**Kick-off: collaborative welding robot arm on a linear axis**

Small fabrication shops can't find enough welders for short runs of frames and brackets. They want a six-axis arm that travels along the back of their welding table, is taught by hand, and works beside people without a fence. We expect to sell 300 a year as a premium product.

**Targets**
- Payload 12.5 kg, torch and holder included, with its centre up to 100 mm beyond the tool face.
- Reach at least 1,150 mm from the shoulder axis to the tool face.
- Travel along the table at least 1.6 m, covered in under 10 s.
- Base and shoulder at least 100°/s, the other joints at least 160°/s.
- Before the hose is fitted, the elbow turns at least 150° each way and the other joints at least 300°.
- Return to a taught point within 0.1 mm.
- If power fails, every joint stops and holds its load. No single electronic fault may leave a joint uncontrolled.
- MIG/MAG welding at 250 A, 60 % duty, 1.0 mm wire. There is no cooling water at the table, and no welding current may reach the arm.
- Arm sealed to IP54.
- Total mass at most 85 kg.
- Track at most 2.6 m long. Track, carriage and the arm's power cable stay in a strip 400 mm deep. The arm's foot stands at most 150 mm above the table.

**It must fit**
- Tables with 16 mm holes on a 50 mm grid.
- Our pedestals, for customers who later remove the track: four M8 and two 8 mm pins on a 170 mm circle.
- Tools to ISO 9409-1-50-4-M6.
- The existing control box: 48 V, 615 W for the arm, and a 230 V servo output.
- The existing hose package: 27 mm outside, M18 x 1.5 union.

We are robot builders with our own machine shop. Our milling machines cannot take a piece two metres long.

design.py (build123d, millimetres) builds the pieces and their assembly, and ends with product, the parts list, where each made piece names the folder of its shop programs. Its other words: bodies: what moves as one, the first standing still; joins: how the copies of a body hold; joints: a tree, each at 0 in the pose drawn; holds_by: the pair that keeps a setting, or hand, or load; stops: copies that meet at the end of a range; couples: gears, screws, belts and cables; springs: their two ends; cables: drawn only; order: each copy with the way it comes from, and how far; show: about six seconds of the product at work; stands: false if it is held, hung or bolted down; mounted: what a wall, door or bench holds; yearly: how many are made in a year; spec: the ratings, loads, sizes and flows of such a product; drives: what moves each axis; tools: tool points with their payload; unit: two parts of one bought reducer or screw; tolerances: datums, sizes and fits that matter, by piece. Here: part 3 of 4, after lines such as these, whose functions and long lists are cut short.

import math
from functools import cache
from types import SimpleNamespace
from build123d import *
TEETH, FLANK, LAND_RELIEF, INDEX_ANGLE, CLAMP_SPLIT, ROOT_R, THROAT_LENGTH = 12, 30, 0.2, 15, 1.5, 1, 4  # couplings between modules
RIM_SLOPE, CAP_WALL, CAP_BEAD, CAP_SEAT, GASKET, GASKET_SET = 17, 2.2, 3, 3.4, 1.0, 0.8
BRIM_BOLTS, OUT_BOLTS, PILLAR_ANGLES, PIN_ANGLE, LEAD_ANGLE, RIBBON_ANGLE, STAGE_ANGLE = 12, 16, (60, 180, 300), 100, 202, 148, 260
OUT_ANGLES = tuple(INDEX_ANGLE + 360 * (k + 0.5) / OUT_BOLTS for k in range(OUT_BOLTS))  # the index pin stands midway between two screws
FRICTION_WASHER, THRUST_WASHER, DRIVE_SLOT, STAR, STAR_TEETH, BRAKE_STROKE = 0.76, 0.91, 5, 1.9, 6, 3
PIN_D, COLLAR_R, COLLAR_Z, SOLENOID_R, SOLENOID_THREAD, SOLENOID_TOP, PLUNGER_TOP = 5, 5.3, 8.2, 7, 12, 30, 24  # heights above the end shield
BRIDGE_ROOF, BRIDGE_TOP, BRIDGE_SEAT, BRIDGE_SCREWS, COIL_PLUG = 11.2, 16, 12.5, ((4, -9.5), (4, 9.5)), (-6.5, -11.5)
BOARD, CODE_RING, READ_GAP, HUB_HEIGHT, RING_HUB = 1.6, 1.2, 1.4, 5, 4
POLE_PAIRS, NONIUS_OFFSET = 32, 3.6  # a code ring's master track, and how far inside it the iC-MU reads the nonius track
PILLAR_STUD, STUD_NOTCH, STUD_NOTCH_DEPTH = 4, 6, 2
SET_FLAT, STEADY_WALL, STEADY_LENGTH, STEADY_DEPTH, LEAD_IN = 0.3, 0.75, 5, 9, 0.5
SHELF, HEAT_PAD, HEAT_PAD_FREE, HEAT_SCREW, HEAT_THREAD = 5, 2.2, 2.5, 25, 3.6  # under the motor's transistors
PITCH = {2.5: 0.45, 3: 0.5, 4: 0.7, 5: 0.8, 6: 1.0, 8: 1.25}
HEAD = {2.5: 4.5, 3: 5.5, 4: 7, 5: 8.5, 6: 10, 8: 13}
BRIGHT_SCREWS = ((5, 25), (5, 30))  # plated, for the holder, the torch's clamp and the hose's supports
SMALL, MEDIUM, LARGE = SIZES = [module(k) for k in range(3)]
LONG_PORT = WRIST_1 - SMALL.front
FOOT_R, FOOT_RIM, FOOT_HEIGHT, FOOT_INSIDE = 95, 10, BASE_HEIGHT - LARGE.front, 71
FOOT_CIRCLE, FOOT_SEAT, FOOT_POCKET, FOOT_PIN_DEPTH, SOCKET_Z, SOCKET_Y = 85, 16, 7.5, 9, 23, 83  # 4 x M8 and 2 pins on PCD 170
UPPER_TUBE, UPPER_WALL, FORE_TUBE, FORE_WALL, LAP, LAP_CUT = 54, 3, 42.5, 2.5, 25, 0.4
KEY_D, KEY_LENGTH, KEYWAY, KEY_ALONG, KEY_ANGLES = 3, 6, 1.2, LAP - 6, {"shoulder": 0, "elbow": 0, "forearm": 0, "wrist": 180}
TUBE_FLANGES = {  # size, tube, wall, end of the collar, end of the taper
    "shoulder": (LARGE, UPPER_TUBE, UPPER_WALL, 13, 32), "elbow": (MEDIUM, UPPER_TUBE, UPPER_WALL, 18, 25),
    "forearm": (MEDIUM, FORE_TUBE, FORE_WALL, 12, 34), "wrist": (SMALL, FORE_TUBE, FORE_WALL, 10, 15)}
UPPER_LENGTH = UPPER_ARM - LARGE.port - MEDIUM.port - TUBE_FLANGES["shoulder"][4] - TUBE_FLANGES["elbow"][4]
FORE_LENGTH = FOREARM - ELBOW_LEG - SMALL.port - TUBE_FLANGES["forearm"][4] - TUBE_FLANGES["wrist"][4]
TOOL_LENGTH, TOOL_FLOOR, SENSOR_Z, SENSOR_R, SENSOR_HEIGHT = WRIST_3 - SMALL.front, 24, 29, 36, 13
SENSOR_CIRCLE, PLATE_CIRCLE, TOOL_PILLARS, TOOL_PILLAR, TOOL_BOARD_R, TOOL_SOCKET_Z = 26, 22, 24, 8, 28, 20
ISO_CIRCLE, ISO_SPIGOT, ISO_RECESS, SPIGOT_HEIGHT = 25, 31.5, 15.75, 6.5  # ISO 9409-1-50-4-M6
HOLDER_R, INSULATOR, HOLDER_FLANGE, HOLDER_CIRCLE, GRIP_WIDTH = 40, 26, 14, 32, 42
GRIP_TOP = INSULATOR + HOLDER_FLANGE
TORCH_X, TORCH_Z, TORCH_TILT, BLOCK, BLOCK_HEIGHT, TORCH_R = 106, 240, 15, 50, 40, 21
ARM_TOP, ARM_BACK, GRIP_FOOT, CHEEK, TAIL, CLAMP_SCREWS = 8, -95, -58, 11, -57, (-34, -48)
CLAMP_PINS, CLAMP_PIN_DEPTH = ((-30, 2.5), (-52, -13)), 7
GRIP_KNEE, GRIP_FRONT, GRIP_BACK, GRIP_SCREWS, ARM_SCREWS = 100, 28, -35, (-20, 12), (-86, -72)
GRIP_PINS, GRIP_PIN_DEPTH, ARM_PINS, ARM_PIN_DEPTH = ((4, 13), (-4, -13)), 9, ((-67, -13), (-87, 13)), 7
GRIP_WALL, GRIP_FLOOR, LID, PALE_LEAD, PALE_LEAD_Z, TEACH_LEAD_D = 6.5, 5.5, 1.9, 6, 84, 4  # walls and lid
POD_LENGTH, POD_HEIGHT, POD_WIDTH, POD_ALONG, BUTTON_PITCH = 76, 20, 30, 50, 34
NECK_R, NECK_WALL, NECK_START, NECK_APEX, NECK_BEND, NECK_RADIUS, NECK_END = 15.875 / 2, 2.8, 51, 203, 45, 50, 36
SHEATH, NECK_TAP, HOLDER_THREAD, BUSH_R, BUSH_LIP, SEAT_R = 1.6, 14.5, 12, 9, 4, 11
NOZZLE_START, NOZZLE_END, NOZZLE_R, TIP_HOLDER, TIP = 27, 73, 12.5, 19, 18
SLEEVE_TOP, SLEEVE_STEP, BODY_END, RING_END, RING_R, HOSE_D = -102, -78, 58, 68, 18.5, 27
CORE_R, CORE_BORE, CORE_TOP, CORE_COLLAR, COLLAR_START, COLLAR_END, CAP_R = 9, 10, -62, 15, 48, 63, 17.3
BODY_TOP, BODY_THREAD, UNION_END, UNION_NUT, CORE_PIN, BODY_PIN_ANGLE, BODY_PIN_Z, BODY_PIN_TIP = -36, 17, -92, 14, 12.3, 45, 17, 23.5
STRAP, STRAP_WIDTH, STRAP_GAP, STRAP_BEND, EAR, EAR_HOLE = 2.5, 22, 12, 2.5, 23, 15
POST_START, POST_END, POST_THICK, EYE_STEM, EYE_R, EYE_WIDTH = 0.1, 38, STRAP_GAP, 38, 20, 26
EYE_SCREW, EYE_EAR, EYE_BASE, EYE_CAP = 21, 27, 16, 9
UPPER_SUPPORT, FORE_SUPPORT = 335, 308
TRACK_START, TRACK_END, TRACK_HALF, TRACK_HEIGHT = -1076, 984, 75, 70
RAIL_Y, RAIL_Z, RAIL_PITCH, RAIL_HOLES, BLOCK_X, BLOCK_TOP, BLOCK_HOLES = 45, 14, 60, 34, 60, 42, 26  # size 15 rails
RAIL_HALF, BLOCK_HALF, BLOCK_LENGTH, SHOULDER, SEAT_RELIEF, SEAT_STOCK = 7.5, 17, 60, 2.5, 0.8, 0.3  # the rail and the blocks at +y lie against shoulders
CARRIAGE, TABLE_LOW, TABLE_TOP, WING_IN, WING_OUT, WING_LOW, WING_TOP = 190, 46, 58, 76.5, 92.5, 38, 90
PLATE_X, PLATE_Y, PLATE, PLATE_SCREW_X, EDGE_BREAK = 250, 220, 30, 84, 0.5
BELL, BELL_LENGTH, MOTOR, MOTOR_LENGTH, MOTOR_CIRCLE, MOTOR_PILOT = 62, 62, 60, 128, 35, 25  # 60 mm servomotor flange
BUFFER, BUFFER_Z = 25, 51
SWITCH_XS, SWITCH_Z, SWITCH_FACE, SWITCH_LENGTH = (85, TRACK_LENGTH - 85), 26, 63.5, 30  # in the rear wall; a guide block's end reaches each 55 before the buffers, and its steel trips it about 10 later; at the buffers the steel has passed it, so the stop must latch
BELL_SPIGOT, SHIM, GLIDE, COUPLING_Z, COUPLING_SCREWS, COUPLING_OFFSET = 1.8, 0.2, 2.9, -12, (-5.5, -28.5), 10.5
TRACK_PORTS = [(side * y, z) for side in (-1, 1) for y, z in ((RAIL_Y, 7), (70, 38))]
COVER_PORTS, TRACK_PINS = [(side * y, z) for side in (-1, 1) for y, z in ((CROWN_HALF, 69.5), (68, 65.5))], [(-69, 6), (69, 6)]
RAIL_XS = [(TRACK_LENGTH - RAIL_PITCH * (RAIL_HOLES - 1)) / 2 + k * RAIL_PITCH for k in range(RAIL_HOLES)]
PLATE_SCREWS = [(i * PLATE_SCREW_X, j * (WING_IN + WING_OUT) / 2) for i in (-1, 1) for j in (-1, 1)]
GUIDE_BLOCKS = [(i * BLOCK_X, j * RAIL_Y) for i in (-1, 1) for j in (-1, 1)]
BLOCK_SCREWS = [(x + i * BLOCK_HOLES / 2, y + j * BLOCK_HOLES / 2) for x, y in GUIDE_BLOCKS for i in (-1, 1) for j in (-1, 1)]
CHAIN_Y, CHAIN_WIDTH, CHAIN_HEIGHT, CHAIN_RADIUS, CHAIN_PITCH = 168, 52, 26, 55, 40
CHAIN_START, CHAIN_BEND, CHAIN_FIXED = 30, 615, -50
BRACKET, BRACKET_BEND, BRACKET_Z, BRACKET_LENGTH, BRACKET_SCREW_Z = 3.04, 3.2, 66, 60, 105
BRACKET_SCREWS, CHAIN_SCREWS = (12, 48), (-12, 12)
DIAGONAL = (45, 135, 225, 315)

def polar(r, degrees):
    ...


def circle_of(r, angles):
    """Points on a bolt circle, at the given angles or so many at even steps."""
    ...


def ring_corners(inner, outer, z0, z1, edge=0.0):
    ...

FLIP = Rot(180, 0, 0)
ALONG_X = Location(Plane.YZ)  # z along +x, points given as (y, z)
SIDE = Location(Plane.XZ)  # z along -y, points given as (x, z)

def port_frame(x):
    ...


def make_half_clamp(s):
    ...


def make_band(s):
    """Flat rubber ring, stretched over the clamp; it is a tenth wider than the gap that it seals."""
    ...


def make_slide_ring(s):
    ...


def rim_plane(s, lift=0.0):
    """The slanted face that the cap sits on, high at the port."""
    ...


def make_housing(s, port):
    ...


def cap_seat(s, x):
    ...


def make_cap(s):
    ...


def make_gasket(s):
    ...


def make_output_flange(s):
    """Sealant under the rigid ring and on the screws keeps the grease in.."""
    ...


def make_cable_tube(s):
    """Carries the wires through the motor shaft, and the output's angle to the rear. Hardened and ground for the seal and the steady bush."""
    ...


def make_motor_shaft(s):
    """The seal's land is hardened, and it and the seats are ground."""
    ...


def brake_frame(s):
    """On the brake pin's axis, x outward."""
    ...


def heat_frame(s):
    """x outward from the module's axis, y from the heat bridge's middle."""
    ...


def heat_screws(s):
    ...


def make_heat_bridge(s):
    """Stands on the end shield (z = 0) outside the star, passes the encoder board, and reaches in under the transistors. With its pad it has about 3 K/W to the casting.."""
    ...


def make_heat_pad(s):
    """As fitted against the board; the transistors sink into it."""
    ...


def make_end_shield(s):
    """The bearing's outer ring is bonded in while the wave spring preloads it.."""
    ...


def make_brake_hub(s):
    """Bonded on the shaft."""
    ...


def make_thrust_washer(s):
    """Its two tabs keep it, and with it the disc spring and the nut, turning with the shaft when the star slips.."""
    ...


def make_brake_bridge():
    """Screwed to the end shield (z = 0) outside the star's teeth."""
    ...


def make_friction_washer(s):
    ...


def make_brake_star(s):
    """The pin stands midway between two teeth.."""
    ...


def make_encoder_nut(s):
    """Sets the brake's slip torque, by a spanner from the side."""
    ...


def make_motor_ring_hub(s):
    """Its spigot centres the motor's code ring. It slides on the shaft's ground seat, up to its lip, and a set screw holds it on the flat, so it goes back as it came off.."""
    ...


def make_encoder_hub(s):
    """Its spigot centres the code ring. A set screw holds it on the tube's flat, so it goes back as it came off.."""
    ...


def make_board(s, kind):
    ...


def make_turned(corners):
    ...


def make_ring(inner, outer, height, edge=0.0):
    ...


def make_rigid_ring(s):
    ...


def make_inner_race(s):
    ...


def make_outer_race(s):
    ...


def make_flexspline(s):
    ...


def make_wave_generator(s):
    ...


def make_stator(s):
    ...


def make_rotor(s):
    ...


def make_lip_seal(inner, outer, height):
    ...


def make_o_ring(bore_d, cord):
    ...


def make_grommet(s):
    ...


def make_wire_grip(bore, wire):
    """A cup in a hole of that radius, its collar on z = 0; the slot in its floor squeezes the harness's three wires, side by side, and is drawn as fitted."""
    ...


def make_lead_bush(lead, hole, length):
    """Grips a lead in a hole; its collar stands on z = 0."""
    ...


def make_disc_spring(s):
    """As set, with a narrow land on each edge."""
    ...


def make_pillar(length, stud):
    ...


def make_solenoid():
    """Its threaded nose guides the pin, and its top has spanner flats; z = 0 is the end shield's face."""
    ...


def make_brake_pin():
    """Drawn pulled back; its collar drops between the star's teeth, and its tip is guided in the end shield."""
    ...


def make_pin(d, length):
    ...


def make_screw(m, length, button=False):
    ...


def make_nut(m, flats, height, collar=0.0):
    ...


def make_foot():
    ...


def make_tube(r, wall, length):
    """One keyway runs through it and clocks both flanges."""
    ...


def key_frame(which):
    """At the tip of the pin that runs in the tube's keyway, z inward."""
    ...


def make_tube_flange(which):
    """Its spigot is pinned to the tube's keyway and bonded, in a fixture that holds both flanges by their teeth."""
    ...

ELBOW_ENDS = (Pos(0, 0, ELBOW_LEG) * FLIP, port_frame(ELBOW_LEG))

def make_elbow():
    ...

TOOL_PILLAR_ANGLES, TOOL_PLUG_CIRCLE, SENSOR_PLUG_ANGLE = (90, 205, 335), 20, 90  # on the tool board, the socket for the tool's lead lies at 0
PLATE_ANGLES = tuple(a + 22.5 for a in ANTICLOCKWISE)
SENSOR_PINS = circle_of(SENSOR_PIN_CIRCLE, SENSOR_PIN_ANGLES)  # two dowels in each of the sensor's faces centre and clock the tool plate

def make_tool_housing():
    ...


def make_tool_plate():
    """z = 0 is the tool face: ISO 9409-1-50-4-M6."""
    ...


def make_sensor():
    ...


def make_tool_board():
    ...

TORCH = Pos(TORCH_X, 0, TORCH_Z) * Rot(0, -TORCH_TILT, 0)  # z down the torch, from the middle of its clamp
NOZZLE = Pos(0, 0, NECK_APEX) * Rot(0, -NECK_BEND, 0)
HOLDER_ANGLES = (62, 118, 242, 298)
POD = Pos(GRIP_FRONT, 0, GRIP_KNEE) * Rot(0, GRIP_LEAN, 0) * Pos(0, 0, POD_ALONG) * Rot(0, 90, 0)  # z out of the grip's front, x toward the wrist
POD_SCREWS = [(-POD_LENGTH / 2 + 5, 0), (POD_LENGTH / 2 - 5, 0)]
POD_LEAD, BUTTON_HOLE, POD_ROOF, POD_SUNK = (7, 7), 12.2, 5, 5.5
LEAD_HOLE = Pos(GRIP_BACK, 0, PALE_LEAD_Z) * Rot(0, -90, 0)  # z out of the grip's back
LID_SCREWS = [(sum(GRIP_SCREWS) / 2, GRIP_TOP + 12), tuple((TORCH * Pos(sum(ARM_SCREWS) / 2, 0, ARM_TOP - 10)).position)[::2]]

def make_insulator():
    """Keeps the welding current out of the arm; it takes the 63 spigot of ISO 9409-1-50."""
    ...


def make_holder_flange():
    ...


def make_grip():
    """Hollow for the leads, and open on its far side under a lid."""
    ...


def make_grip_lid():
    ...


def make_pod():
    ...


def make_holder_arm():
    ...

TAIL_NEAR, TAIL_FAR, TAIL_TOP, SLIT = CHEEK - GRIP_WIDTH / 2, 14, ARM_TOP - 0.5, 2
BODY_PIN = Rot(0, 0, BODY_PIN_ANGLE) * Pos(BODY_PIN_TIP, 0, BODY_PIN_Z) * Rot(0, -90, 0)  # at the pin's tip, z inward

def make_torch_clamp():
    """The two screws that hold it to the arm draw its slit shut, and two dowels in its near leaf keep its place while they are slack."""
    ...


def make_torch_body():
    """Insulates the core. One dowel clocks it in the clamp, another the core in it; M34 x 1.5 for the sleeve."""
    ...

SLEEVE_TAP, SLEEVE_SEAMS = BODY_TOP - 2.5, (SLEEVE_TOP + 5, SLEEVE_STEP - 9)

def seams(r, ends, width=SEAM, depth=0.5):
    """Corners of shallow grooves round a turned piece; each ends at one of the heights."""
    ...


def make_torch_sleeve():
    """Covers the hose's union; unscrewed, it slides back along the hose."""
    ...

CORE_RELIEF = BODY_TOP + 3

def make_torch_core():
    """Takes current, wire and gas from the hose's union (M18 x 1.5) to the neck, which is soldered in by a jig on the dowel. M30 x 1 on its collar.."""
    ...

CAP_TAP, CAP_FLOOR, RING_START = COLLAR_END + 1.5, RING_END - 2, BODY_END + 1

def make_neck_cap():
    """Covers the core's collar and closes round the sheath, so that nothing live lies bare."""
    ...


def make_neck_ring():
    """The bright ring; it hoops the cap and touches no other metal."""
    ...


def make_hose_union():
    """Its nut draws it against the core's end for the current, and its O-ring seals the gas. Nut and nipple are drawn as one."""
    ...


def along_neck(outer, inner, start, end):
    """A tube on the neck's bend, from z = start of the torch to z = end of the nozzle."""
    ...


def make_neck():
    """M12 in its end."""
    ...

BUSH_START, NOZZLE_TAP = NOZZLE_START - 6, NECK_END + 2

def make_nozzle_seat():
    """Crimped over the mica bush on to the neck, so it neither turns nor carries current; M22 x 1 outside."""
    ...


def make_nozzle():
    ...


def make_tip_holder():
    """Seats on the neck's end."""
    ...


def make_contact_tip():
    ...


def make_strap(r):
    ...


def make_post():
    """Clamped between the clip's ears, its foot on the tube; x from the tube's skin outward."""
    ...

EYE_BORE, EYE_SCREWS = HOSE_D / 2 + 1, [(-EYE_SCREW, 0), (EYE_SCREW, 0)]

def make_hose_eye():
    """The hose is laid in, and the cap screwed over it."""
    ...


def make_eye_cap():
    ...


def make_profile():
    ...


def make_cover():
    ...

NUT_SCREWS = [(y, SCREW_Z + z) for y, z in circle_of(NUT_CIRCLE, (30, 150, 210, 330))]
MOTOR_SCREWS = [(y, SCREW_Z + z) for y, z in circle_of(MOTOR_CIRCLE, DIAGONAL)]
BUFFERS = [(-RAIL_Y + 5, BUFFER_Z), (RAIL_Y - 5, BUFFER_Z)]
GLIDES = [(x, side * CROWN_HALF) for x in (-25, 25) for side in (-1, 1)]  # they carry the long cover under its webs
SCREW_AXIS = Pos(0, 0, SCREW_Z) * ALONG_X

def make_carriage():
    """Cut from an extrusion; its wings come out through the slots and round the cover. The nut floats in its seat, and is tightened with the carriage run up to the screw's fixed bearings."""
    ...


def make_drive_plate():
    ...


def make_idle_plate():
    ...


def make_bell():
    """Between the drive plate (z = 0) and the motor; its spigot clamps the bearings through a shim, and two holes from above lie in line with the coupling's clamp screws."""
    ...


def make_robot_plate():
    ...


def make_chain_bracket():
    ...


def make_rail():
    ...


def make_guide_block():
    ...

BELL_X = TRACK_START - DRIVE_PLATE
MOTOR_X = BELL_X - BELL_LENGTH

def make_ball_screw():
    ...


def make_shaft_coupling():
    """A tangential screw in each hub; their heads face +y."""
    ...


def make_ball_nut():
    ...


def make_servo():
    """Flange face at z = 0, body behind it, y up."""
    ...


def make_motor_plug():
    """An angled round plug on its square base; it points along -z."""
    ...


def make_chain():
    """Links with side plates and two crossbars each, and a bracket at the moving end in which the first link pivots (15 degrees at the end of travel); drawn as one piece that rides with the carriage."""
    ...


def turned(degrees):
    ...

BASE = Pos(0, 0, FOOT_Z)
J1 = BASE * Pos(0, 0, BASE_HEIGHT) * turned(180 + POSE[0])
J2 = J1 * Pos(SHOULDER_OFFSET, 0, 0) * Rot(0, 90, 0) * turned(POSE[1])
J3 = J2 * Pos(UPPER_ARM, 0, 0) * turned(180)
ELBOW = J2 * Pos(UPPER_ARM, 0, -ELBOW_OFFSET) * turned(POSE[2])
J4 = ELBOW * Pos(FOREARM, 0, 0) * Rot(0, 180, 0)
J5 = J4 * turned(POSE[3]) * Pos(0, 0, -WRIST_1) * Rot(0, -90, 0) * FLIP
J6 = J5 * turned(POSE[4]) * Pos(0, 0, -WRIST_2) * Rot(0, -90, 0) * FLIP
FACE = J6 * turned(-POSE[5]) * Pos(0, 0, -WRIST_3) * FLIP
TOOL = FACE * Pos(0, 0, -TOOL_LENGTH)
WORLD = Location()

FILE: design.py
SITE = Rot(0, 0, -90)  # places are worked out with x along the track; in the product's frame the track runs along y

# Each coupling's frame has its z toward the toothed side.
PORT_1, PORT_2, PORT_3 = (j * port_frame(s.port) * FLIP for j, s in ((J1, LARGE), (J2, LARGE), (J3, MEDIUM)))
PORT_4, PORT_5, PORT_6 = (j * port_frame(port) * FLIP for j, port in ((J4, SMALL.port), (J5, LONG_PORT), (J6, SMALL.port)))
ELBOW_IN, ELBOW_OUT = (ELBOW * end * FLIP for end in ELBOW_ENDS)
FOOT_TOP, TOOL_IN = BASE * Pos(0, 0, FOOT_HEIGHT), TOOL * FLIP

MODULES = [SimpleNamespace(joint=joint, s=s, at=at, coupling=coupling, housing=housing, port=port, body=body, output=output, sense=sense)
           for joint, s, at, coupling, housing, port, body, output, sense in (
    ("base", LARGE, J1, FOOT_TOP, "Large housing", LARGE.port, "shoulder link", "carriage", -1),
    ("shoulder", LARGE, J2, PORT_1, "Large housing", LARGE.port, "upper arm", "shoulder link", -1),
    ("elbow", MEDIUM, J3, ELBOW_IN, "Medium housing", MEDIUM.port, "upper arm", "forearm", 1),
    ("wrist 1", SMALL, J4, PORT_5, "Small housing", SMALL.port, "forearm", "wrist 1 link", 1),
    ("wrist 2", SMALL, J5, PORT_6, "Long housing", LONG_PORT, "wrist 1 link", "wrist 2 link", 1),
    ("wrist 3", SMALL, J6, TOOL_IN, "Small housing", SMALL.port, "wrist 2 link", "tool", 1))]


# ================================================================ pieces and copies
ALUMINIUM, CAST, ACETAL, NYLON, EPDM = "aluminium 6061-T6", "aluminium A356", "acetal (POM)", "PA6-GF30", "rubber EPDM"  # the foundry delivers the castings in temper T6
GREY, BRIGHT, BLACK, DARK = "#8f8a88 paint", "aluminium", "#1d1d20 paint", "#3b3935 paint"
SHAPES, PIECES, PLACES, BODIES, JOINS = {}, {}, {}, {"frame": []}, []


def made(name, material, finish, make, *sizes, **more):
    SHAPES[name], PIECES[name] = (make, sizes), {"folder": name.lower().replace(" ", "_"), "material": material, "finish": finish, **more}


def bought(name, label, make, *sizes, **more):
    SHAPES[name], PIECES[name] = (make, sizes), {"bought": label, **more}

def thread(male, d, z0, z1, x=0.0, y=0.0, pitch=None):
    return {"male": male, "d": d, "pitch": pitch or PITCH[d], "from": [x, y, z0], "to": [x, y, z1]}


@cache
def shape(name):
    make, sizes = SHAPES[name]
    return make(*sizes)


def copies(name):
    return [at * shape(name) for at in PLACES[name]]


def put(name, at, body):
    """One more copy of a piece; gives the copy's name."""
    PLACES.setdefault(name, []).append(SITE * at)
    BODIES.setdefault(body, []).append(copy := f"{name}-{len(PLACES[name])}")
    return copy


def screws(m, length, frame, points, z, body, up=False, button=False):
    """Screws whose heads bear at height z of the frame; up: the shanks point to +z."""
    name = f"{'Button screw' if button else 'Screw'} M{m}x{length}"
    bought(name, f"{'ISO7380' if button else 'ISO4762'} M{m}x{length}", make_screw, m, length, button, **({"finish": "zinc steel"} if (m, length) in BRIGHT_SCREWS else {}))
    return [put(name, frame * Pos(x, y, z) * (FLIP if up else WORLD), body) for x, y in points]


def dowels(d, length, frames, body, tight_in):
    """Pins along z of the frames. They are m6 in holes reamed H7, and both are drawn at their nominal size."""
    bought(name := f"Dowel {d}x{length}", f"ISO2338 {d}x{length}", make_pin, d, length)
    pins = [put(name, frame, body) for frame in frames]
    JOINS.extend([pin, tight_in, "press"] for pin in pins)
    return pins


def index_pin(s, coupling, body, flange):
    pin = put(f"{s.name} index pin", coupling * Pos(*polar(s.index_circle, INDEX_ANGLE), -s.index_proud), body)
    JOINS.append([pin, flange, "press"])
    return step(pin, coupling, z=-10)


def bearing(size, bore, race, outside, width, label=None, **more):
    bought(f"Bearing {size} inner", label or f"BEARING {size}", make_ring, bore, race, width, **more)
    bought(f"Bearing {size} outer", label or f"BEARING {size}", make_ring, race + 0.25, outside, width, 0.3, **more)


def point(frame, x=0.0, y=0.0, z=0.0):
    return [round(v, 4) for v in (SITE * frame * Pos(x, y, z)).position]


def way(frame, x=0.0, y=0.0, z=0.0):
    return [round(v, 7) for v in ((SITE * frame * Pos(x, y, z)).position - (SITE * frame).position).normalized()]


def step(what, frame=None, x=0, y=0, z=0):
    """Copies that come from (x, y, z) of the frame, and have that far to go."""
    what = what if isinstance(what, list) else [what]
    return {"put": what, "from": way(frame, x, y, z), "travel": math.hypot(x, y, z)} if frame else {"put": what}


def group(name, *steps):
    return {"group": name, "steps": list(steps)}


def module_pieces(s):
    n, steel = s.name, {"material": "steel", "finish": "steel"}
    made(f"{n} housing", CAST, GREY, make_housing, s, s.port)
    made(f"{n} cap", "ABS", "#a3cbec plastic", make_cap, s)
    made(f"{n} gasket", EPDM, "black rubber", make_gasket, s)
    made(f"{n} half clamp", "aluminium 7075-T6", BRIGHT, make_half_clamp, s)
    made(f"{n} band", EPDM, "black rubber", make_band, s)
    made(f"{n} slide ring", "PTFE", "black plastic", make_slide_ring, s)
    made(f"{n} output flange", ALUMINIUM, BRIGHT, make_output_flange, s)
    made(f"{n} cable tube", "stainless steel 420", "stainless steel", make_cable_tube, s)
    made(f"{n} motor shaft", "alloy steel 42CrMo4", "steel", make_motor_shaft, s, threads=[thread(True, 2 * s.shaft, s.z_thread, s.z_relief + 2, pitch=1)])
    made(f"{n} end shield", ALUMINIUM, BRIGHT, make_end_shield, s)
    made(f"{n} brake hub", "free-cutting steel 11SMnPb30", "steel", make_brake_hub, s)
    made(f"{n} friction washer", "phosphor bronze", "bronze", make_friction_washer, s)
    made(f"{n} thrust washer", "spring steel", "blackened steel", make_thrust_washer, s)
    made(f"{n} brake star", "spring steel", "blackened steel", make_brake_star, s)
    made(f"{n} encoder nut", "steel C45", "blackened steel", make_encoder_nut, s, threads=[thread(False, 2 * s.shaft, s.nut, -s.nut_spigot, pitch=1)])
    made(f"{n} motor ring hub", ALUMINIUM, BRIGHT, make_motor_ring_hub, s)
    made(f"{n} encoder hub", ALUMINIUM, BRIGHT, make_encoder_hub, s)
    made(f"{n} encoder board", "FR4", "green plastic", make_board, s, "encoder")
    made(f"{n} drive board", "FR4", "green plastic", make_board, s, "drive")
    if s.heat_width:
        made(f"{n} heat bridge", ALUMINIUM, BRIGHT, make_heat_bridge, s)
        bought(f"{n} thermal pad", f"soft thermal gap pad {s.heat_width} x {s.heat_edges[3] - s.heat_edges[0]:g}, {HEAT_PAD_FREE} free, 5 W/mK, insulating, adhesive on one side", make_heat_pad, s,
               material="silicone", finish="#7d8f9c plastic")
    gear = f"strain wave reducer size {s.gear_size}, high-torque hat type, 200/202 teeth, repeated peak {s.gear_peak} Nm, momentary {s.gear_shock} Nm, with crossed-roller bearing"
    bought(f"{n} rigid ring", gear, make_rigid_ring, s, **steel)
    bought(f"{n} inner race", gear, make_inner_race, s, **steel, threads=[thread(False, s.m, s.z_rollers, s.z_web - s.brim - 0.5, x, y) for x, y in circle_of(s.out_circle, OUT_ANGLES)])
    bought(f"{n} outer race", gear, make_outer_race, s, **steel)
    bought(f"{n} flexspline", gear, make_flexspline, s, **steel)
    bought(f"{n} wave generator", gear, make_wave_generator, s, **steel)
    bought(f"{n} gear O-ring", f"ORING {2 * s.ring + 2:g}x1", make_o_ring, 2 * s.ring + 2, 1)
    motor = f"frameless servomotor {2 * s.stator} x {s.stack}, 48 V, {s.torque_constant} Nm/A, {s.motor_torque} Nm continuous, {s.amps} A peak"
    bought(f"{n} stator", motor, make_stator, s, material="steel", finish="copper", grams=s.stator_grams)
    bought(f"{n} rotor", motor, make_rotor, s, **steel, grams=s.rotor_grams)
    bearing(s.bearing, s.shaft, s.race, s.seat, s.bearing_width)
    bought(f"{n} index pin", f"spring pin ISO 8752 {s.index_d} x {s.index_length}", make_pin, s.index_d, s.index_length, material="spring steel", finish="blackened steel")
    bought(f"{n} steady bush", f"dry sleeve bearing {2 * s.tube} x {2 * (s.tube + STEADY_WALL):g} x {STEADY_LENGTH}, PTFE-lined bronze", make_ring, s.tube + 0.015, s.tube + STEADY_WALL + 0.025, STEADY_LENGTH,
           material="bronze", finish="bronze")
    rubber = {"material": "rubber NBR", "finish": "black rubber"}
    bought(f"{n} shaft seal", f"shaft seal {2 * s.land}x{2 * s.seal:g}x4 NBR", make_lip_seal, s.land, s.seal, 4, **rubber)
    bought(f"{n} tube seal", f"shaft seal {2 * s.tube}x{2 * s.tube_seal}x3 NBR", make_lip_seal, s.tube, s.tube_seal, 3, **rubber)
    bought(f"{n} grommet", f"rubber grommet {2 * s.tube - 2}", make_grommet, s, **rubber)
    bought(f"{n} lead bush", f"slit rubber grommet {s.lead_hole:g} for a lead of {s.lead_d}", make_lead_bush, s.lead_d, s.lead_hole, s.z_shield - s.z_rear, **rubber)
    for where, bore in (("tube", s.tube - 1), ("board", s.board_bore)):
        bought(f"{n} {where} grip", f"slit strain-relief grommet {2 * bore} for three wires of {s.tube_wire}", make_wire_grip, bore, s.tube_wire, **rubber)
    bought(f"{n} preload spring", f"wave spring for bearing {s.bearing}, 2 free and 1 fitted", make_ring, s.race + 1, s.seat - 0.2, 1, material="spring steel", finish="steel")
    bought(f"{n} brake spring", f"disc spring {s.disc}, {s.disc_free} free", make_disc_spring, s, material="spring steel", finish="blackened steel")
    magnet = {"material": "ferrite", "finish": "#4a3b33 plastic", "grams": round(s.shaft / 3)}
    for where, bore in (("motor", s.code_bore), ("output", s.tube + 1.5)):
        bought(f"{n} {where} code ring", f"magnetic encoder ring {2 * s.code_rim:g} x {2 * bore:g}, two nonius tracks, {POLE_PAIRS} pole pairs, poles {s.pole} wide", make_ring, bore, s.code_rim, CODE_RING, **magnet)


for size in SIZES:
    module_pieces(size)
made("Long housing", CAST, GREY, make_housing, SMALL, LONG_PORT)
made("Brake bridge", ALUMINIUM, BRIGHT, make_brake_bridge, threads=[thread(False, SOLENOID_THREAD, BRIDGE_TOP, BRIDGE_ROOF, pitch=1)])
SOLENOID = "pull solenoid 48 V 2 W, nose M12 x 1, with hardened spring-return brake pin 5, stroke 3"
bought("Brake solenoid", SOLENOID, make_solenoid, material="steel", finish="zinc steel", threads=[thread(True, SOLENOID_THREAD, BRIDGE_TOP, BRIDGE_ROOF + 0.3, pitch=1)])
bought("Brake pin", SOLENOID, make_brake_pin, material="hardened steel", finish="steel")
bought("Brake pin spring", SOLENOID, make_ring, 1.6, 2.1, SOLENOID_TOP - 1 - PLUNGER_TOP, material="spring steel", finish="steel")
for length, stud in ((TOOL_PILLAR, 4), *[(s.high_pillar, 6) for s in SIZES], *[(s.low_pillar, PILLAR_STUD) for s in SIZES]):
    bought(f"Pillar M3x{length}", f"hexagon spacer M3 x {length}, female and male {stud}", make_pillar, length, stud, material="brass", finish="brass",
           threads=[thread(True, 3, 0, -stud), thread(False, 3, length, length - 6)])
for name, length in (("Set screw", 8), ("Short set screw", 5)):
    bought(name, f"ISO4026 M2.5x{length}", make_turned, [(0, -length), (0.95, -length), (1.25, 0.3 - length), (1.25, 0), (0, 0)])


def build_module(m):
    """Puts a module's pieces; gives the steps that build it aside."""
    s, at, n, body, output, rotor = m.s, m.at, m.s.name, m.body, m.output, f"{m.joint} rotor"
    out = m.out = m.coupling * Pos(0, 0, s.front)
    high = lambda z, frame=at: frame * Pos(0, 0, z)
    front, rear = (lambda what: step(what, at, z=-170)), (lambda what: step(what, at, z=130))
    rings = lambda z: [put(f"Bearing {s.bearing} inner", high(z), rotor), put(f"Bearing {s.bearing} outer", high(z), body)]
    housing, seal = put(m.housing, at, body), put(f"{n} shaft seal", high(s.z_web + 4) * FLIP, body)
    m.stator, m.rotor = put(f"{n} stator", at, body), put(f"{n} rotor", at, rotor)
    shaft, tube_seal = put(f"{n} motor shaft", at, rotor), put(f"{n} tube seal", high(s.z_rollers - 1) * FLIP, rotor)
    first, second = rings(s.z_bearing), rings(s.z_rear)
    m.cam, m.flexspline, m.ring = put(f"{n} wave generator", at, rotor), put(f"{n} flexspline", at, body), put(f"{n} rigid ring", out, output)
    gear = [m.flexspline, put(f"{n} outer race", at, body), put(f"{n} inner race", out, output), m.ring, m.cam]
    m.flange, tube = put(f"{n} output flange", m.coupling, output), put(f"{n} cable tube", out, output)
    nut, motor_hub, motor_ring = put(f"{n} encoder nut", high(s.z_nut), rotor), put(f"{n} motor ring hub", high(s.z_code - RING_HUB), rotor), put(f"{n} motor code ring", high(s.z_code), rotor)
    hub, output_ring = put(f"{n} encoder hub", high(s.z_tube_end, out) * FLIP, output), put(f"{n} output code ring", high(s.z_hub - CODE_RING, out), output)
    grommets = [put(f"{n} tube grip", high(s.z_floor, out) * FLIP, output), put(f"{n} grommet", high(s.z_tube_end, out), output)]
    drive_board, board_grip = put(f"{n} drive board", high(s.z_drive), body), put(f"{n} board grip", high(s.z_drive + BOARD), body)
    pin, pillars = high(s.z_shield) * brake_frame(s), circle_of(s.pillar_circle, PILLAR_ANGLES)
    m.solenoid, m.pin, m.pin_spring, m.pin_at = put("Brake solenoid", pin, body), put("Brake pin", pin, f"{m.joint} brake pin"), put("Brake pin spring", pin * Pos(0, 0, PLUNGER_TOP), body), pin
    encoder_board, shield = put(f"{n} encoder board", high(s.z_encoder), body), put(f"{n} end shield", at, body)
    bush = put(f"{n} lead bush", at * Pos(*polar(s.lead_circle, LEAD_ANGLE), s.z_shield), body)
    brake_hub, steady = put(f"{n} brake hub", at, rotor), put(f"{n} steady bush", high(s.z_end - STEADY_DEPTH), rotor)
    # The steady bush carries the cable tube's rear end. The seals are sold oversize and drawn as fitted
    JOINS.extend([[m.stator, housing, "glue"], [m.rotor, shaft, "glue"], [brake_hub, shaft, "glue"], [tube, m.flange, "glue"], [second[1], shield, "glue"], [motor_ring, motor_hub, "glue"], [output_ring, hub, "glue"],
                  [seal, housing, "press"], [tube_seal, shaft, "press"], [first[1], housing, "press"], [bush, shield, "press"], *[[grommet, tube, "press"] for grommet in grommets],
                  [steady, shaft, "press"], [board_grip, drive_board, "press"]])
    cooling = []
    if s.heat_width:
        # Thermal paste lies under the heat bridge and under the end shield's rim.
        foot = high(s.z_shield) * heat_frame(s)
        bridge, pad = put(f"{n} heat bridge", foot, body), put(f"{n} thermal pad", high(s.heat_height, foot), body)
        JOINS.append([pad, bridge, "glue"])
        cooling = [rear(bridge), rear(screws(3, HEAT_SCREW, foot, heat_screws(s), HEAT_SCREW - HEAT_THREAD, body)), rear(pad)]
    return [
        step(housing), front(seal), rear(first),
        group(f"{m.joint} shaft", step(shaft), step(tube_seal, at, z=-10), step(steady, at, z=10)), front(f"@{m.joint} shaft"), rear([m.stator, m.rotor]), rear(second),
        rear(put(f"{n} preload spring", high(s.z_rear + s.bearing_width), body)), rear(shield), rear(bush),
        rear(screws(s.shield_m, 12, at, circle_of(s.shield_circle, DIAGONAL), s.z_shield, body)),
        # The star is listed with the rotor, though it slips on it when the pin catches it
        rear(brake_hub), rear(put(f"{n} friction washer", high(s.z_washer), rotor)), rear(put(f"{n} brake star", high(s.z_star), rotor)),
        rear(put(f"{n} friction washer", high(s.z_star + STAR), rotor)), rear(put(f"{n} thrust washer", high(s.z_thrust), rotor)),
        rear(put(f"{n} brake spring", high(s.z_disc), rotor)), rear(nut),
        group(f"{m.joint} motor encoder", step(motor_hub), step(motor_ring, at, z=10),
              step(put("Short set screw", at * ALONG_X * Pos(0, s.z_code - RING_HUB / 2, s.ring_seat - SET_FLAT + 5), rotor), at, x=10)), rear(f"@{m.joint} motor encoder"),
        rear(put("Brake bridge", pin, body)), rear([m.solenoid, m.pin, m.pin_spring]), rear(screws(3, 16, pin, BRIDGE_SCREWS, BRIDGE_SEAT, body)),
        group(f"{m.joint} gear", step(gear), step(put(f"{n} gear O-ring", high(s.z_web - 0.4), body), at, z=10)), front(f"@{m.joint} gear"),
        front(screws(s.m, s.brim_bolt, at, circle_of(s.brim_circle, BRIM_BOLTS), s.z_rollers + 0.5, body, up=True)),
        front(screws(s.cam_m, 10 if s is LARGE else 8, at, circle_of(s.cam_circle, DIAGONAL), s.z_rollers - 4, rotor, up=True)),
        group(f"{m.joint} output", step(m.flange), index_pin(s, m.coupling, output, m.flange), step(tube, at, z=20), step(grommets[0], at, z=-15)), front(f"@{m.joint} output"),
        front(screws(s.m, s.out_bolt, out, circle_of(s.out_circle, OUT_ANGLES), s.z_floor, output, up=True)),
        rear([put(f"Pillar M3x{s.low_pillar}", at * Pos(x, y, s.z_shield), body) for x, y in pillars]), rear(encoder_board),
        rear([put(f"Pillar M3x{s.high_pillar}", at * Pos(x, y, s.z_encoder + BOARD), body) for x, y in pillars]),
        group(f"{m.joint} encoder", step(hub), step(output_ring, at, z=-10), step(put("Set screw", out * ALONG_X * Pos(0, s.z_hub + HUB_HEIGHT / 2, s.tube - SET_FLAT + 8), output), out, x=12)),
        rear(f"@{m.joint} encoder"), rear(grommets[1]), *cooling,
        rear(drive_board), rear(screws(3, 6, at, pillars, s.z_drive + BOARD, body)), rear(board_grip),
        step(put(f"{n} slide ring", m.coupling * Pos(0, 0, s.gap / 2), output), at, z=-20)]


def couple(s, frame, body):
    """Two half clamps, their screws and the band over them."""
    sides = (frame, frame * turned(180))
    halves = [put(f"{s.name} half clamp", side, body) for side in sides]
    bolts = [screws(s.m, s.clamp_bolt, side * Rot(-90, 0, 0), [(s.clamp_x, 0)], s.clamp_seat, body) for side in sides]
    band = put(f"{s.name} band", frame, body)
    return [*[step(what, side, y=s.r) for row in (halves, bolts) for what, side in zip(row, sides)], {"put": [band], "in_place": "opened"}]


def close(m):
    s, holes = m.s, circle_of(m.s.cap_circle, m.s.cap_angles)
    gasket, cap = put(f"{s.name} gasket", m.at * Location(rim_plane(s, (GASKET_SET - GASKET) / 2)), m.body), put(f"{s.name} cap", m.at, m.body)
    bolts = [screws(3, 10, m.at, [(x, y)], cap_seat(s, x), m.body, button=True)[0] for x, y in holes]
    return [step(what, m.at, z=60) for what in (gasket, cap, bolts)]


def build_link(name, body, ends):
    """A tube with a flange bonded into each end."""
    first, start = ends[0]
    tube = put(name, start * Pos(0, 0, TUBE_FLANGES[first][4]), body)
    flanges = [put(f"{which.capitalize()} flange", at, body) for which, at in ends]
    JOINS.extend([flange, tube, "glue"] for flange in flanges)
    pinned = [group(f"{which} flange", step(flange), index_pin(TUBE_FLANGES[which][0], at, body, flange),
                    step(dowels(KEY_D, KEY_LENGTH, [at * key_frame(which)], body, flange), at * key_frame(which), z=-10)) for flange, (which, at) in zip(flanges, ends)]
    return [*pinned, group(name.lower(), step(tube), *[step(f"@{which} flange", at, z=-40) for which, at in ends])]


def build_support(name, link, along, r, swivel, body):
    """Two half straps round a tube, with the hose's eye on a post; gives the steps and the eye's frame."""
    at = link * Location(Plane((along, 0, 0), x_dir=(0, 1, 0), z_dir=(1, 0, 0)))
    top, across = STRAP_GAP / 2 + STRAP, at * SIDE
    straps = [put(f"{name} strap", side, body) for side in (at, at * turned(180))]
    JOINS.extend([strap, f"{name} tube-1", "clamp"] for strap in straps)
    foot, holes = at * Pos(r + POST_END, 0, 0), [(r + EAR_HOLE, 0), (-r - EAR_HOLE, 0)]
    eye = foot * Pos(EYE_STEM, 0, 0) * Rot(swivel, 0, 0)
    return [step(straps[0], at, y=70), step(straps[1], at, y=-70),
            group(f"{name.lower()} eye", step(put("Hose post", at * Pos(r, 0, 0), body)), step(put("Eye stud", foot * Pos(12, 0, 0) * Rot(0, 90, 0), body), at, x=15), step(put("Hose eye", eye, body), at, x=20)),
            step(f"@{name.lower()} eye", at, x=30),
            step(screws(5, 25, across, holes, top, body), at, y=-35),
            step([put("Nut M5", across * Pos(x, y, -top) * FLIP, body) for x, y in holes], at, y=20),
            step(put("Eye cap", eye, body), eye, x=25), step(screws(4, 20, eye * ALONG_X, EYE_SCREWS, EYE_CAP, body), eye, x=35)], eye


made("Foot", CAST, BRIGHT, make_foot)
made("Elbow bend", CAST, GREY, make_elbow)
made("Upper tube", "aluminium 6063-T6", BRIGHT, make_tube, UPPER_TUBE, UPPER_WALL, UPPER_LENGTH)
made("Forearm tube", "aluminium 6063-T6", BRIGHT, make_tube, FORE_TUBE, FORE_WALL, FORE_LENGTH)
for which in TUBE_FLANGES:
    made(f"{which.capitalize()} flange", ALUMINIUM, BRIGHT, make_tube_flange, which)
made("Tool housing", ALUMINIUM, BRIGHT, make_tool_housing)
made("Tool plate", ALUMINIUM, BRIGHT, make_tool_plate)
made("Tool board", "FR4", "green plastic", make_tool_board)
bought("Force sensor", "six-axis force and torque sensor, 100 N and 10 Nm", make_sensor, material="aluminium", finish=BRIGHT, grams=120,
       threads=[thread(False, 4, 0, 8.5, x, y) for x, y in circle_of(SENSOR_CIRCLE, DIAGONAL)] + [thread(False, 4, SENSOR_HEIGHT, SENSOR_HEIGHT - 7.5, x, y) for x, y in circle_of(PLATE_CIRCLE, PLATE_ANGLES)])
bought("Sensor O-ring", "ORING 68x2", make_o_ring, 68, 2)
bought("Tool socket", "M8 panel socket, 8 pins, with its plug", make_turned, [(0, -10), (4, -10), (4, 0), (5.5, 0), (5.5, 11), (4.5, 11), (4.5, 20), (2.5, 24), (0, 24)],
       material="brass", finish="nickel", grams=12, threads=[thread(True, 8, 0, -10, pitch=1)])
bought("Base socket", "M20 robot cable socket, 48 V 30 A and bus, with its plug", make_turned,
       [(0, -12), (10, -12), (10, 0), (13, 0), (13, 16), (10, 16), (10, 22), (12, 22), *seams(12, (38, 54, 68), 4, 1.5), (12, 76), (8, 84), (0, 84)],
       material="brass", finish="nickel", grams=110, threads=[thread(True, 20, 0, -12, pitch=1.5)])
made("Insulator", "bakelite", "black plastic", make_insulator)
made("Holder flange", ALUMINIUM, BLACK, make_holder_flange)
made("Holder grip", ALUMINIUM, BLACK, make_grip)
made("Grip lid", "aluminium 5052-H32", BLACK, make_grip_lid)
made("Holder arm", ALUMINIUM, BLACK, make_holder_arm)
for name, lead in (("Pod", TEACH_LEAD_D), ("Grip", PALE_LEAD)):
    bought(f"{name} lead bush", f"rubber grommet {lead + 1.5:g} for a lead of {lead}", make_lead_bush, lead, lead + 1.5, GRIP_WALL, material="rubber NBR", finish="black rubber")
made("Button pod", NYLON, "#55565a plastic", make_pod)
bought("Teach button", "push button 12 mm, 24 V, stainless", make_turned, [(0, -13), (6, -13), (6, 0), (7.5, 0), (7.5, 1.5), (6.5, 2.5), (5, 2.5), (5, 4), (3, 5), (0, 5)],
       material="stainless steel", finish="stainless steel", grams=8, threads=[thread(True, 12, 0, -11, pitch=0.75)])
bought("Button nut", "panel nut M12 x 0.75", make_nut, 12, 14, 2.5, material="brass", finish="nickel", threads=[thread(False, 12, 0, 2.5, pitch=0.75)])
made("Torch clamp", ALUMINIUM, BRIGHT, make_torch_clamp)
made("Torch body", NYLON, "black plastic", make_torch_body, threads=[thread(True, 2 * BODY_THREAD, BODY_TOP, -BLOCK_HEIGHT / 2 - 3, pitch=1.5)])
made("Torch sleeve", NYLON, "black plastic", make_torch_sleeve, threads=[thread(False, 2 * BODY_THREAD, -BLOCK_HEIGHT / 2, SLEEVE_TAP, pitch=1.5)])
made("Torch core", "brass C360", "brass", make_torch_core, threads=[thread(True, 2 * CORE_R, CORE_TOP, CORE_RELIEF, pitch=1.5), thread(True, 2 * CORE_COLLAR, COLLAR_END, BODY_END - 2, pitch=1)])
made("Neck cap", NYLON, "black plastic", make_neck_cap, threads=[thread(False, 2 * CORE_COLLAR, BODY_END, CAP_TAP, pitch=1)])
made("Neck ring", "brass C360", "nickel", make_neck_ring)
bought("Core nut", "brass lock nut M18 x 1.5", make_nut, 2 * CORE_R, 24, 5, material="brass", finish="brass", threads=[thread(False, 2 * CORE_R, 0, 5, pitch=1.5)])
bought("Hose union", "union M18 x 1.5 for current, gas and liner, crimped on the hose package", make_hose_union, material="brass", finish="brass",
       threads=[thread(False, 2 * CORE_R, CORE_TOP + UNION_NUT, CORE_TOP, pitch=1.5)])
bought("Union O-ring", "ORING 7.5x1.5", make_o_ring, 7.5, 1.5)
made("Torch neck", "copper", "copper", make_neck,
     threads=[{"male": False, "d": 12, "pitch": 1.75, "from": list((NOZZLE * Pos(0, 0, NECK_END)).position), "to": list((NOZZLE * Pos(0, 0, NECK_END - NECK_TAP)).position)}])
bought("Neck sheath", "silicone sleeving 16 x 1.6, for 250 C", along_neck, NECK_R + SHEATH, NECK_R, COLLAR_END, BUSH_START, material="silicone", finish="black rubber")
bought("Nozzle bush", "mica insulating tube 15.9 x 18 x 19, for 500 C", make_turned, ring_corners(NECK_R, BUSH_R, BUSH_START, NECK_END + BUSH_LIP), material="mica", finish="#8d877c plastic", grams=2)
made("Nozzle seat", "brass C260", "brass", make_nozzle_seat, threads=[thread(True, 2 * SEAT_R, NECK_END, NOZZLE_START + 2, pitch=1)])
made("Gas nozzle", "copper", "copper", make_nozzle, threads=[thread(False, 2 * SEAT_R, NOZZLE_START, NOZZLE_TAP, pitch=1)])
made("Tip holder", "brass C360", "brass", make_tip_holder, threads=[thread(True, 12, NECK_END - HOLDER_THREAD, NECK_END - 2, pitch=1.75)])
bought("Contact tip", "contact tip M6 x 25 for 1.0 wire", make_contact_tip, material="copper", finish="copper", threads=[thread(True, 6, 0, -7)])
for which, radius in (("Upper", UPPER_TUBE), ("Forearm", FORE_TUBE)):
    bought(f"{which} strap", f"half of a two-screw pipe clip {2 * radius:g}, stainless", make_strap, radius, material="stainless steel", finish="stainless steel")
made("Hose post", ALUMINIUM, BRIGHT, make_post)
made("Hose eye", ACETAL, "black plastic", make_hose_eye)
made("Eye cap", ACETAL, "black plastic", make_eye_cap)
bought("Eye stud", "ROD M6x20", make_turned, [(0, -20), (3, -20), (3, 0), (0, 0)])
bought("Nut M5", "ISO7040 M5", make_nut, 5, 8, 4.7, 1.5)
made("Track profile", "aluminium 6063-T6", BRIGHT, make_profile)
made("Track cover", "aluminium 6063-T6", BRIGHT, make_cover)
made("Carriage", "aluminium 6063-T6", BRIGHT, make_carriage)
made("Drive plate", ALUMINIUM, BRIGHT, make_drive_plate)
made("Idle plate", ALUMINIUM, BRIGHT, make_idle_plate)
made("Motor bell", ALUMINIUM, BRIGHT, make_bell)
made("Robot plate", ALUMINIUM, DARK, make_robot_plate)
made("Chain bracket", "mild steel S235", BLACK, make_chain_bracket)
STEEL = {"material": "steel", "finish": "steel"}
GUIDE = "profile rail guide size 15, blocks with scrapers, seals and long-term lubrication units"
BALL_SCREW = "ball screw 20 x 20 with flanged nut, wipers and long-term lubrication unit"
bought("Guide rail", GUIDE, make_rail, **STEEL)
bought("Guide block", GUIDE, make_guide_block, **STEEL, grams=180,
       threads=[thread(False, 4, BLOCK_TOP - RAIL_Z, BLOCK_TOP - RAIL_Z - 6.5, i * BLOCK_HOLES / 2, j * BLOCK_HOLES / 2) for i in (-1, 1) for j in (-1, 1)])
bought("Ball screw", BALL_SCREW, make_ball_screw, **STEEL, threads=[thread(True, 12, TRACK_START - 35, TRACK_START - 24, pitch=1)])
bought("Ball nut", BALL_SCREW, make_ball_nut, **STEEL)
bearing("6201", 6, 9.2, 16, 10)
bearing("7201", 6, 9.2, 16, 10, "angular contact ball bearing 7201 B, of a pair matched back to back, preloaded when clamped", **STEEL)
bought("Lock nut", "bearing lock nut M12 x 1", make_turned, [(6, 0), (9, 0), (9, -1), (11, -1), (11, -8), (6, -8)], **STEEL, threads=[thread(False, 12, -8, 0, pitch=1)])
bought("Shaft coupling", "bellows coupling 10 to 14, clamp hubs", make_shaft_coupling, material="aluminium", finish=BRIGHT)
SERVO = "AC servomotor 400 W 230 V, 1.27 Nm, 60 flange, with encoder and spring-applied 24 V brake of 1.3 Nm"
bought("Track motor", SERVO, make_servo, material="aluminium", finish="black paint", grams=1600)
bought("Track motor shaft", SERVO, make_turned, [(0, -59), (7, -59), (7, 30), (0, 30)], **STEEL)
bought("Track motor plug", SERVO, make_motor_plug, material="zinc", finish="nickel", grams=60)
bought("Buffer", "polyurethane buffer 15 x 25, 90 Shore A, stud M4", make_turned, [(0, -10), (2, -10), (2, 0), (7.5, 0), (7.5, BUFFER, 2), (0, BUFFER)],
       material="rubber PU", finish="black rubber", threads=[thread(True, 4, 0, -10)])
bought("Reference switch", "inductive switch M8 x 30, 24 V, flush, 2 mm, normally closed", make_turned, [(0, -SWITCH_LENGTH), (4, -SWITCH_LENGTH), (4, 0), (0, 0)],
       material="brass", finish="nickel", grams=10, threads=[thread(True, 8, 0, -SWITCH_LENGTH, pitch=1)])
bought("Switch nut", "ISO4035 M8x1", make_nut, 8, 13, 4)

bought("Bearing shim", "shim ring DIN 988 22 x 32, its thickness chosen at assembly", make_ring, 11, 15.95, SHIM, **STEEL)
bought("Cover glide", "polyamide glide 14 x 2.9, stud M4", make_turned, [(0, -6), (2, -6), (2, 0), (7, 0), (7, GLIDE - 1), (5.5, GLIDE), (0, GLIDE)],
       material="PA6", finish="white plastic", threads=[thread(True, 4, 0, -6)])
bought("Cable chain", f"energy chain 42 x 20 inside, radius {CHAIN_RADIUS}, with pivoting end brackets", make_chain, material="PA6", finish="black plastic")


def build_track():
    start, end = Pos(TRACK_START, 0, 0), Pos(TRACK_END, 0, 0) * turned(180)
    axis, down, spindle = (lambda x: Pos(x, 0, 0) * SCREW_AXIS), (lambda what: step(what, WORLD, z=120)), "ball screw"
    from_motor, from_idle = (lambda what: step(what, WORLD, x=-110)), (lambda what, far=60: step(what, WORLD, x=far))
    rings = lambda size, x: [put(f"Bearing {size} inner", axis(x), spindle), put(f"Bearing {size} outer", axis(x), "frame")]
    profile, rails = put("Track profile", start, "frame"), [put("Guide rail", start * Pos(1, side * RAIL_Y, RAIL_Z), "frame") for side in (-1, 1)]
    blocks = [put("Guide block", Pos(x, y, RAIL_Z), "carriage") for x, y in GUIDE_BLOCKS]
    screw, coupling, shaft = put("Ball screw", SCREW_AXIS, spindle), put("Shaft coupling", axis(BELL_X + COUPLING_Z), spindle), put("Track motor shaft", axis(MOTOR_X), spindle)
    bearings = [rings(7201, TRACK_START - 14), rings(7201, TRACK_START - 24), rings(6201, TRACK_END)]
    plate, switches = put("Robot plate", BASE, "carriage"), [start * SIDE * Pos(x, SWITCH_Z) for x in SWITCH_XS]
    JOINS.extend([[coupling, screw, "clamp"], [coupling, shaft, "clamp"], [bearings[2][0], screw, "press"]])
    ends = lambda frame, m, length, ports, under: screws(m, length, frame * ALONG_X, ports, -under, "frame", up=True)
    rail_screws = lambda covered: screws(4, 20, start, [(x, side * RAIL_Y) for x in RAIL_XS if covered == (abs(abs(TRACK_START + x) - BLOCK_X) < BLOCK_LENGTH / 2 + HEAD[4] / 2) for side in (-1, 1)],
                                         RAIL_Z + 9.7, "frame")
    chain_holes = [(CHAIN_START - 15, CHAIN_Y + v) for v in CHAIN_SCREWS]
    return [
        step(profile), down(rails + blocks), down(rail_screws(False)), {**down(rail_screws(True)), "aside": dict.fromkeys(blocks, [RAIL_PITCH * v for v in way(WORLD, x=1)])},
        down(put("Carriage", WORLD, "carriage")), down(screws(4, 16, WORLD, BLOCK_SCREWS, TABLE_TOP - 5, "carriage")), down([put("Cover glide", Pos(x, y, TABLE_TOP), "carriage") for x, y in GLIDES]),
        from_idle([screw, put("Ball nut", axis(CARRIAGE / 2), "carriage")], 2150), from_idle(screws(5, 20, ALONG_X, NUT_SCREWS, CARRIAGE / 2 + 10, "carriage")), from_idle(bearings[2]),
        *[part for frame, name, come in ((start, "Drive plate", from_motor), (end, "Idle plate", from_idle)) for part in (
            come(dowels(4, 12, [frame * ALONG_X * Pos(y, z, -6) for y, z in TRACK_PINS], "frame", profile)),
            group(name.lower(), step(put(name, frame, "frame")), step([put("Buffer", frame * ALONG_X * Pos(y, z), "frame") for y, z in BUFFERS], frame, x=15)),
            come(f"@{name.lower()}"), come(ends(frame, 5, 20, TRACK_PORTS, 9)))],
        step([put("Reference switch", at * Pos(0, 0, -SWITCH_FACE), "frame") for at in switches], WORLD, y=20),
        step([put("Switch nut", at * Pos(0, 0, -TRACK_HALF) * FLIP, "frame") for at in switches], WORLD, y=25),
        from_motor(bearings[0]), from_motor(bearings[1]), from_motor(put("Bearing shim", axis(BELL_X + BELL_SPIGOT), "frame")), from_motor(put("Lock nut", axis(TRACK_START - 24), spindle)),
        down(put("Track cover", start, "frame")), from_motor(ends(start, 4, 16, COVER_PORTS, 7)), from_idle(ends(end, 4, 16, COVER_PORTS, 7)),
        from_motor(put("Motor bell", axis(BELL_X) * turned(180), "frame")), from_motor(coupling),
        from_motor([put("Track motor", axis(MOTOR_X), "frame"), shaft, *[put("Track motor plug", axis(MOTOR_X) * Pos(x, MOTOR / 2, z), "frame") for x, z in MOTOR_PLUGS]]),
        from_motor(screws(4, 80, ALONG_X, MOTOR_SCREWS, MOTOR_X - 8, "frame", up=True)),
        down(plate), down(screws(8, 35, BASE, PLATE_SCREWS, -10, "carriage")), down(dowels(8, 20, [BASE * Pos(x, y, -12) for x, y in circle_of(FOOT_CIRCLE, 2)], "carriage", plate)),
        step(put("Chain bracket", WORLD, "carriage"), WORLD, y=30),
        step(screws(6, 16, SIDE, [(x, BRACKET_SCREW_Z) for x in BRACKET_SCREWS], -PLATE_Y / 2 - BRACKET, "carriage", up=True), WORLD, y=30),
        # The chain's other end is bolted to the table at mid-travel and the chain rolls; here all of it is listed with the carriage
        step(put("Cable chain", Pos(0, CHAIN_Y, 0), "carriage"), WORLD, y=80), down(screws(5, 14, WORLD, chain_holes, BRACKET_Z + BRACKET + 3, "carriage")),
        step([put("Nut M5", Pos(x, y, BRACKET_Z) * FLIP, "carriage") for x, y in chain_holes], WORLD, z=-15)]


def build_tool_flange():
    t, pillars = "tool", circle_of(TOOL_PILLARS, TOOL_PILLAR_ANGLES)
    inside, outside, board = (lambda what: step(what, TOOL, z=-45)), (lambda what: step(what, TOOL, z=35)), TOOL_FLOOR - TOOL_PILLAR
    pins = lambda z: dowels(4, 8, [TOOL * Pos(x, y, z) for x, y in SENSOR_PINS], t, "Force sensor-1")
    return group(
        "tool flange", step(put("Tool housing", TOOL, t)), step(put("Tool socket", TOOL_SOCKET, t), TOOL, x=20),
        group("sensor", step(put("Force sensor", TOOL * Pos(0, 0, SENSOR_Z), t)), inside(pins(SENSOR_Z - 3.5)), outside(pins(SENSOR_Z + SENSOR_HEIGHT - 4.5)),
              {"put": [put("Sensor O-ring", TOOL * Pos(0, 0, SENSOR_Z + 7.8), t)], "in_place": "opened"}), outside("@sensor"),
        inside(screws(4, 12, TOOL, circle_of(SENSOR_CIRCLE, DIAGONAL), TOOL_FLOOR, t, up=True)), inside([put(f"Pillar M3x{TOOL_PILLAR}", TOOL * Pos(x, y, TOOL_FLOOR) * FLIP, t) for x, y in pillars]),
        inside(put("Tool board", TOOL_BOARD, t)), inside(screws(3, 6, TOOL, pillars, board - BOARD, t, up=True)),
        outside(put("Tool plate", FACE, t)), outside(screws(4, 12, FACE, circle_of(PLATE_CIRCLE, PLATE_ANGLES), -6.55, t)))


def build_torch():
    t, torch, pod, nozzle = "tool", FACE * TORCH, FACE * POD, FACE * TORCH * NOZZLE
    below, ahead = (lambda what: step(what, FACE, z=50)), (lambda what: step(what, nozzle, z=55))
    core, neck, body, clamp = (put(name, torch, t) for name in ("Torch core", "Torch neck", "Torch body", "Torch clamp"))
    holder, bush, seat, gas = (put(name, nozzle, t) for name in ("Tip holder", "Nozzle bush", "Nozzle seat", "Gas nozzle"))
    cap, ring, flange, box = put("Neck cap", torch, t), put("Neck ring", torch, t), put("Holder flange", FACE, t), put("Button pod", pod, t)
    behind = lambda what: step(what, torch, z=-130)
    roof = [pod * Pos(side * BUTTON_PITCH / 2, 0, POD_HEIGHT) for side in (-1, 1)]
    buttons, nuts = [put("Teach button", at, t) for at in roof], [put("Button nut", at * Pos(0, 0, -POD_ROOF) * FLIP, t) for at in roof]
    grip, pod_bush, grip_bush = put("Holder grip", FACE, t), put("Pod lead bush", pod * ALONG_X * Pos(*POD_LEAD, POD_LENGTH / 2), t), put("Grip lead bush", FACE * LEAD_HOLE, t)
    JOINS.extend([[neck, core, "solder"], [clamp, body, "clamp"], [ring, cap, "press"], [bush, neck, "crimp"], [seat, bush, "crimp"], [pod_bush, box, "press"], [grip_bush, grip, "press"]])
    return [
        below(dowels(6, 14, [FACE * Pos(ISO_CIRCLE, 0, -7.5)], t, "Tool plate-1")), below(put("Insulator", FACE, t)), below(screws(6, 20, FACE, circle_of(ISO_CIRCLE, DIAGONAL), INSULATOR - 13, t)),
        group("holder flange", step(flange), step(dowels(5, 30, [FACE * Pos(x, y, INSULATOR - 8) for x, y in GRIP_PINS], t, flange), FACE, z=30)),
        group("pod", step(box), step(buttons, pod, z=20), step(nuts, pod, z=-20), step(pod_bush, pod, x=12)),
        group("holder", step(grip), step(grip_bush, FACE, x=-12), step("@holder flange", FACE, z=-20), step(screws(6, 20, FACE, [(x, 0) for x in GRIP_SCREWS], INSULATOR + 6.5, t, up=True), FACE, z=-35),
              step("@pod", pod, z=30), step(screws(3, 20, pod, POD_SCREWS, POD_HEIGHT - POD_SUNK, t), pod, z=35),
              step(put("Grip lid", FACE * SIDE * Pos(0, 0, -GRIP_WIDTH / 2), t), FACE, y=10), step(screws(3, 8, FACE * SIDE, LID_SCREWS, -GRIP_WIDTH / 2, t, up=True, button=True), FACE, y=15)),
        below("@holder"), below(screws(5, 25, FACE, circle_of(HOLDER_CIRCLE, HOLDER_ANGLES), GRIP_TOP, t)),
        step(dowels(4, 12, [torch * Pos(u, v, ARM_TOP - ARM_PIN_DEPTH) for u, v in ARM_PINS], t, grip), torch, z=15),
        group("holder arm", step(arm := put("Holder arm", torch, t)), step(dowels(4, 12, [torch * SIDE * Pos(u, z, -TAIL_NEAR - 6) for u, z in CLAMP_PINS], t, arm), torch, y=15)),
        step("@holder arm", torch, z=40), step(screws(5, 16, torch, [(u, 0) for u in ARM_SCREWS], BLOCK_HEIGHT / 2 - 5.2, t), torch, z=30),
        group("torch body", step(body), step(dowels(4, 8, [torch * BODY_PIN], t, body), torch * BODY_PIN, z=-10)),
        group("union", step(put("Hose union", torch, t)), {"put": [put("Union O-ring", torch * Pos(0, 0, CORE_TOP + 4), t)], "in_place": "opened"}),
        group("neck cap", step(cap), step(ring, torch, z=12)),
        group("torch", step(core), step(dowels(3, 12, [torch * Pos(CORE_PIN, 0, COLLAR_START - 6)], t, core), torch, z=25), step(neck, torch, z=30),
              behind("@torch body"), behind(put("Core nut", torch * Pos(0, 0, BODY_TOP) * FLIP, t)), behind(clamp),
              {"put": [put("Neck sheath", torch, t)], "along": neck}, {"put": ["@neck cap"], "along": neck},
              ahead(bush), ahead(seat), ahead(holder), ahead(put("Contact tip", nozzle * Pos(0, 0, NECK_END + TIP_HOLDER), t)), ahead(gas),
              behind("@union"), behind(put("Torch sleeve", torch, t))),
        step("@torch", torch, y=60), step(screws(5, 30, torch * SIDE, [(u, -5) for u in CLAMP_SCREWS], GRIP_WIDTH / 2, t), torch, y=-40)]


MOTOR_PLUGS = ((-13, -30), (13, -56))
TOOL_SOCKET = TOOL * Pos(SMALL.mouth - 1.5, 0, TOOL_SOCKET_Z - 1) * Rot(0, 90, 0)
TOOL_BOARD = TOOL * Pos(0, 0, TOOL_FLOOR - TOOL_PILLAR) * FLIP
BASE_SOCKET = BASE * Pos(0, SOCKET_Y, SOCKET_Z) * Rot(-90, 0, 0)
M1, M2, M3, M4, M5, M6 = MODULES
ORDER = [*build_track(), step(put("Foot", BASE, "carriage"), WORLD, z=30), step(screws(8, 30, BASE, circle_of(FOOT_CIRCLE, DIAGONAL), FOOT_SEAT, "carriage"), WORLD, z=100),
         step(put("Base socket", BASE_SOCKET, "carriage"), WORLD, y=25), *[group(f"{m.joint} module", *build_module(m)) for m in MODULES],
         *build_link("Upper tube", "upper arm", (("shoulder", PORT_2), ("elbow", PORT_3))), *build_link("Forearm tube", "forearm", (("forearm", ELBOW_OUT), ("wrist", PORT_4))), build_tool_flange()]
for what, size, frame, side, body in (
        ("@base module", LARGE, FOOT_TOP, 1, "carriage"), ("@shoulder module", LARGE, PORT_1, 1, "shoulder link"), ("@upper tube", LARGE, PORT_2, 1, "upper arm"),
        ("@elbow module", MEDIUM, PORT_3, -1, "upper arm"), (put("Elbow bend", ELBOW, "forearm"), MEDIUM, ELBOW_IN, -1, "forearm"), ("@forearm tube", MEDIUM, ELBOW_OUT, 1, "forearm"),
        ("@wrist 1 module", SMALL, PORT_4, -1, "forearm"), ("@wrist 2 module", SMALL, PORT_5, -1, "wrist 1 link"), ("@wrist 3 module", SMALL, PORT_6, -1, "wrist 2 link"),
        ("@tool flange", SMALL, TOOL_IN, -1, "tool")):
    ORDER += [step(what, frame, z=20 * side), *couple(size, frame, body)]
upper_steps, UPPER_EYE = build_support("Upper", J2, UPPER_SUPPORT, UPPER_TUBE, 0, "upper arm")
fore_steps, FORE_EYE = build_support("Forearm", ELBOW, FORE_SUPPORT, FORE_TUBE, 100, "forearm")
ORDER += [*[part for m in MODULES for part in close(m)], *build_torch(), *upper_steps, *fore_steps]


# ================================================================ cables
def via(body, frame, at, heading):
    return [body, point(frame, *at), way(frame, *heading)]
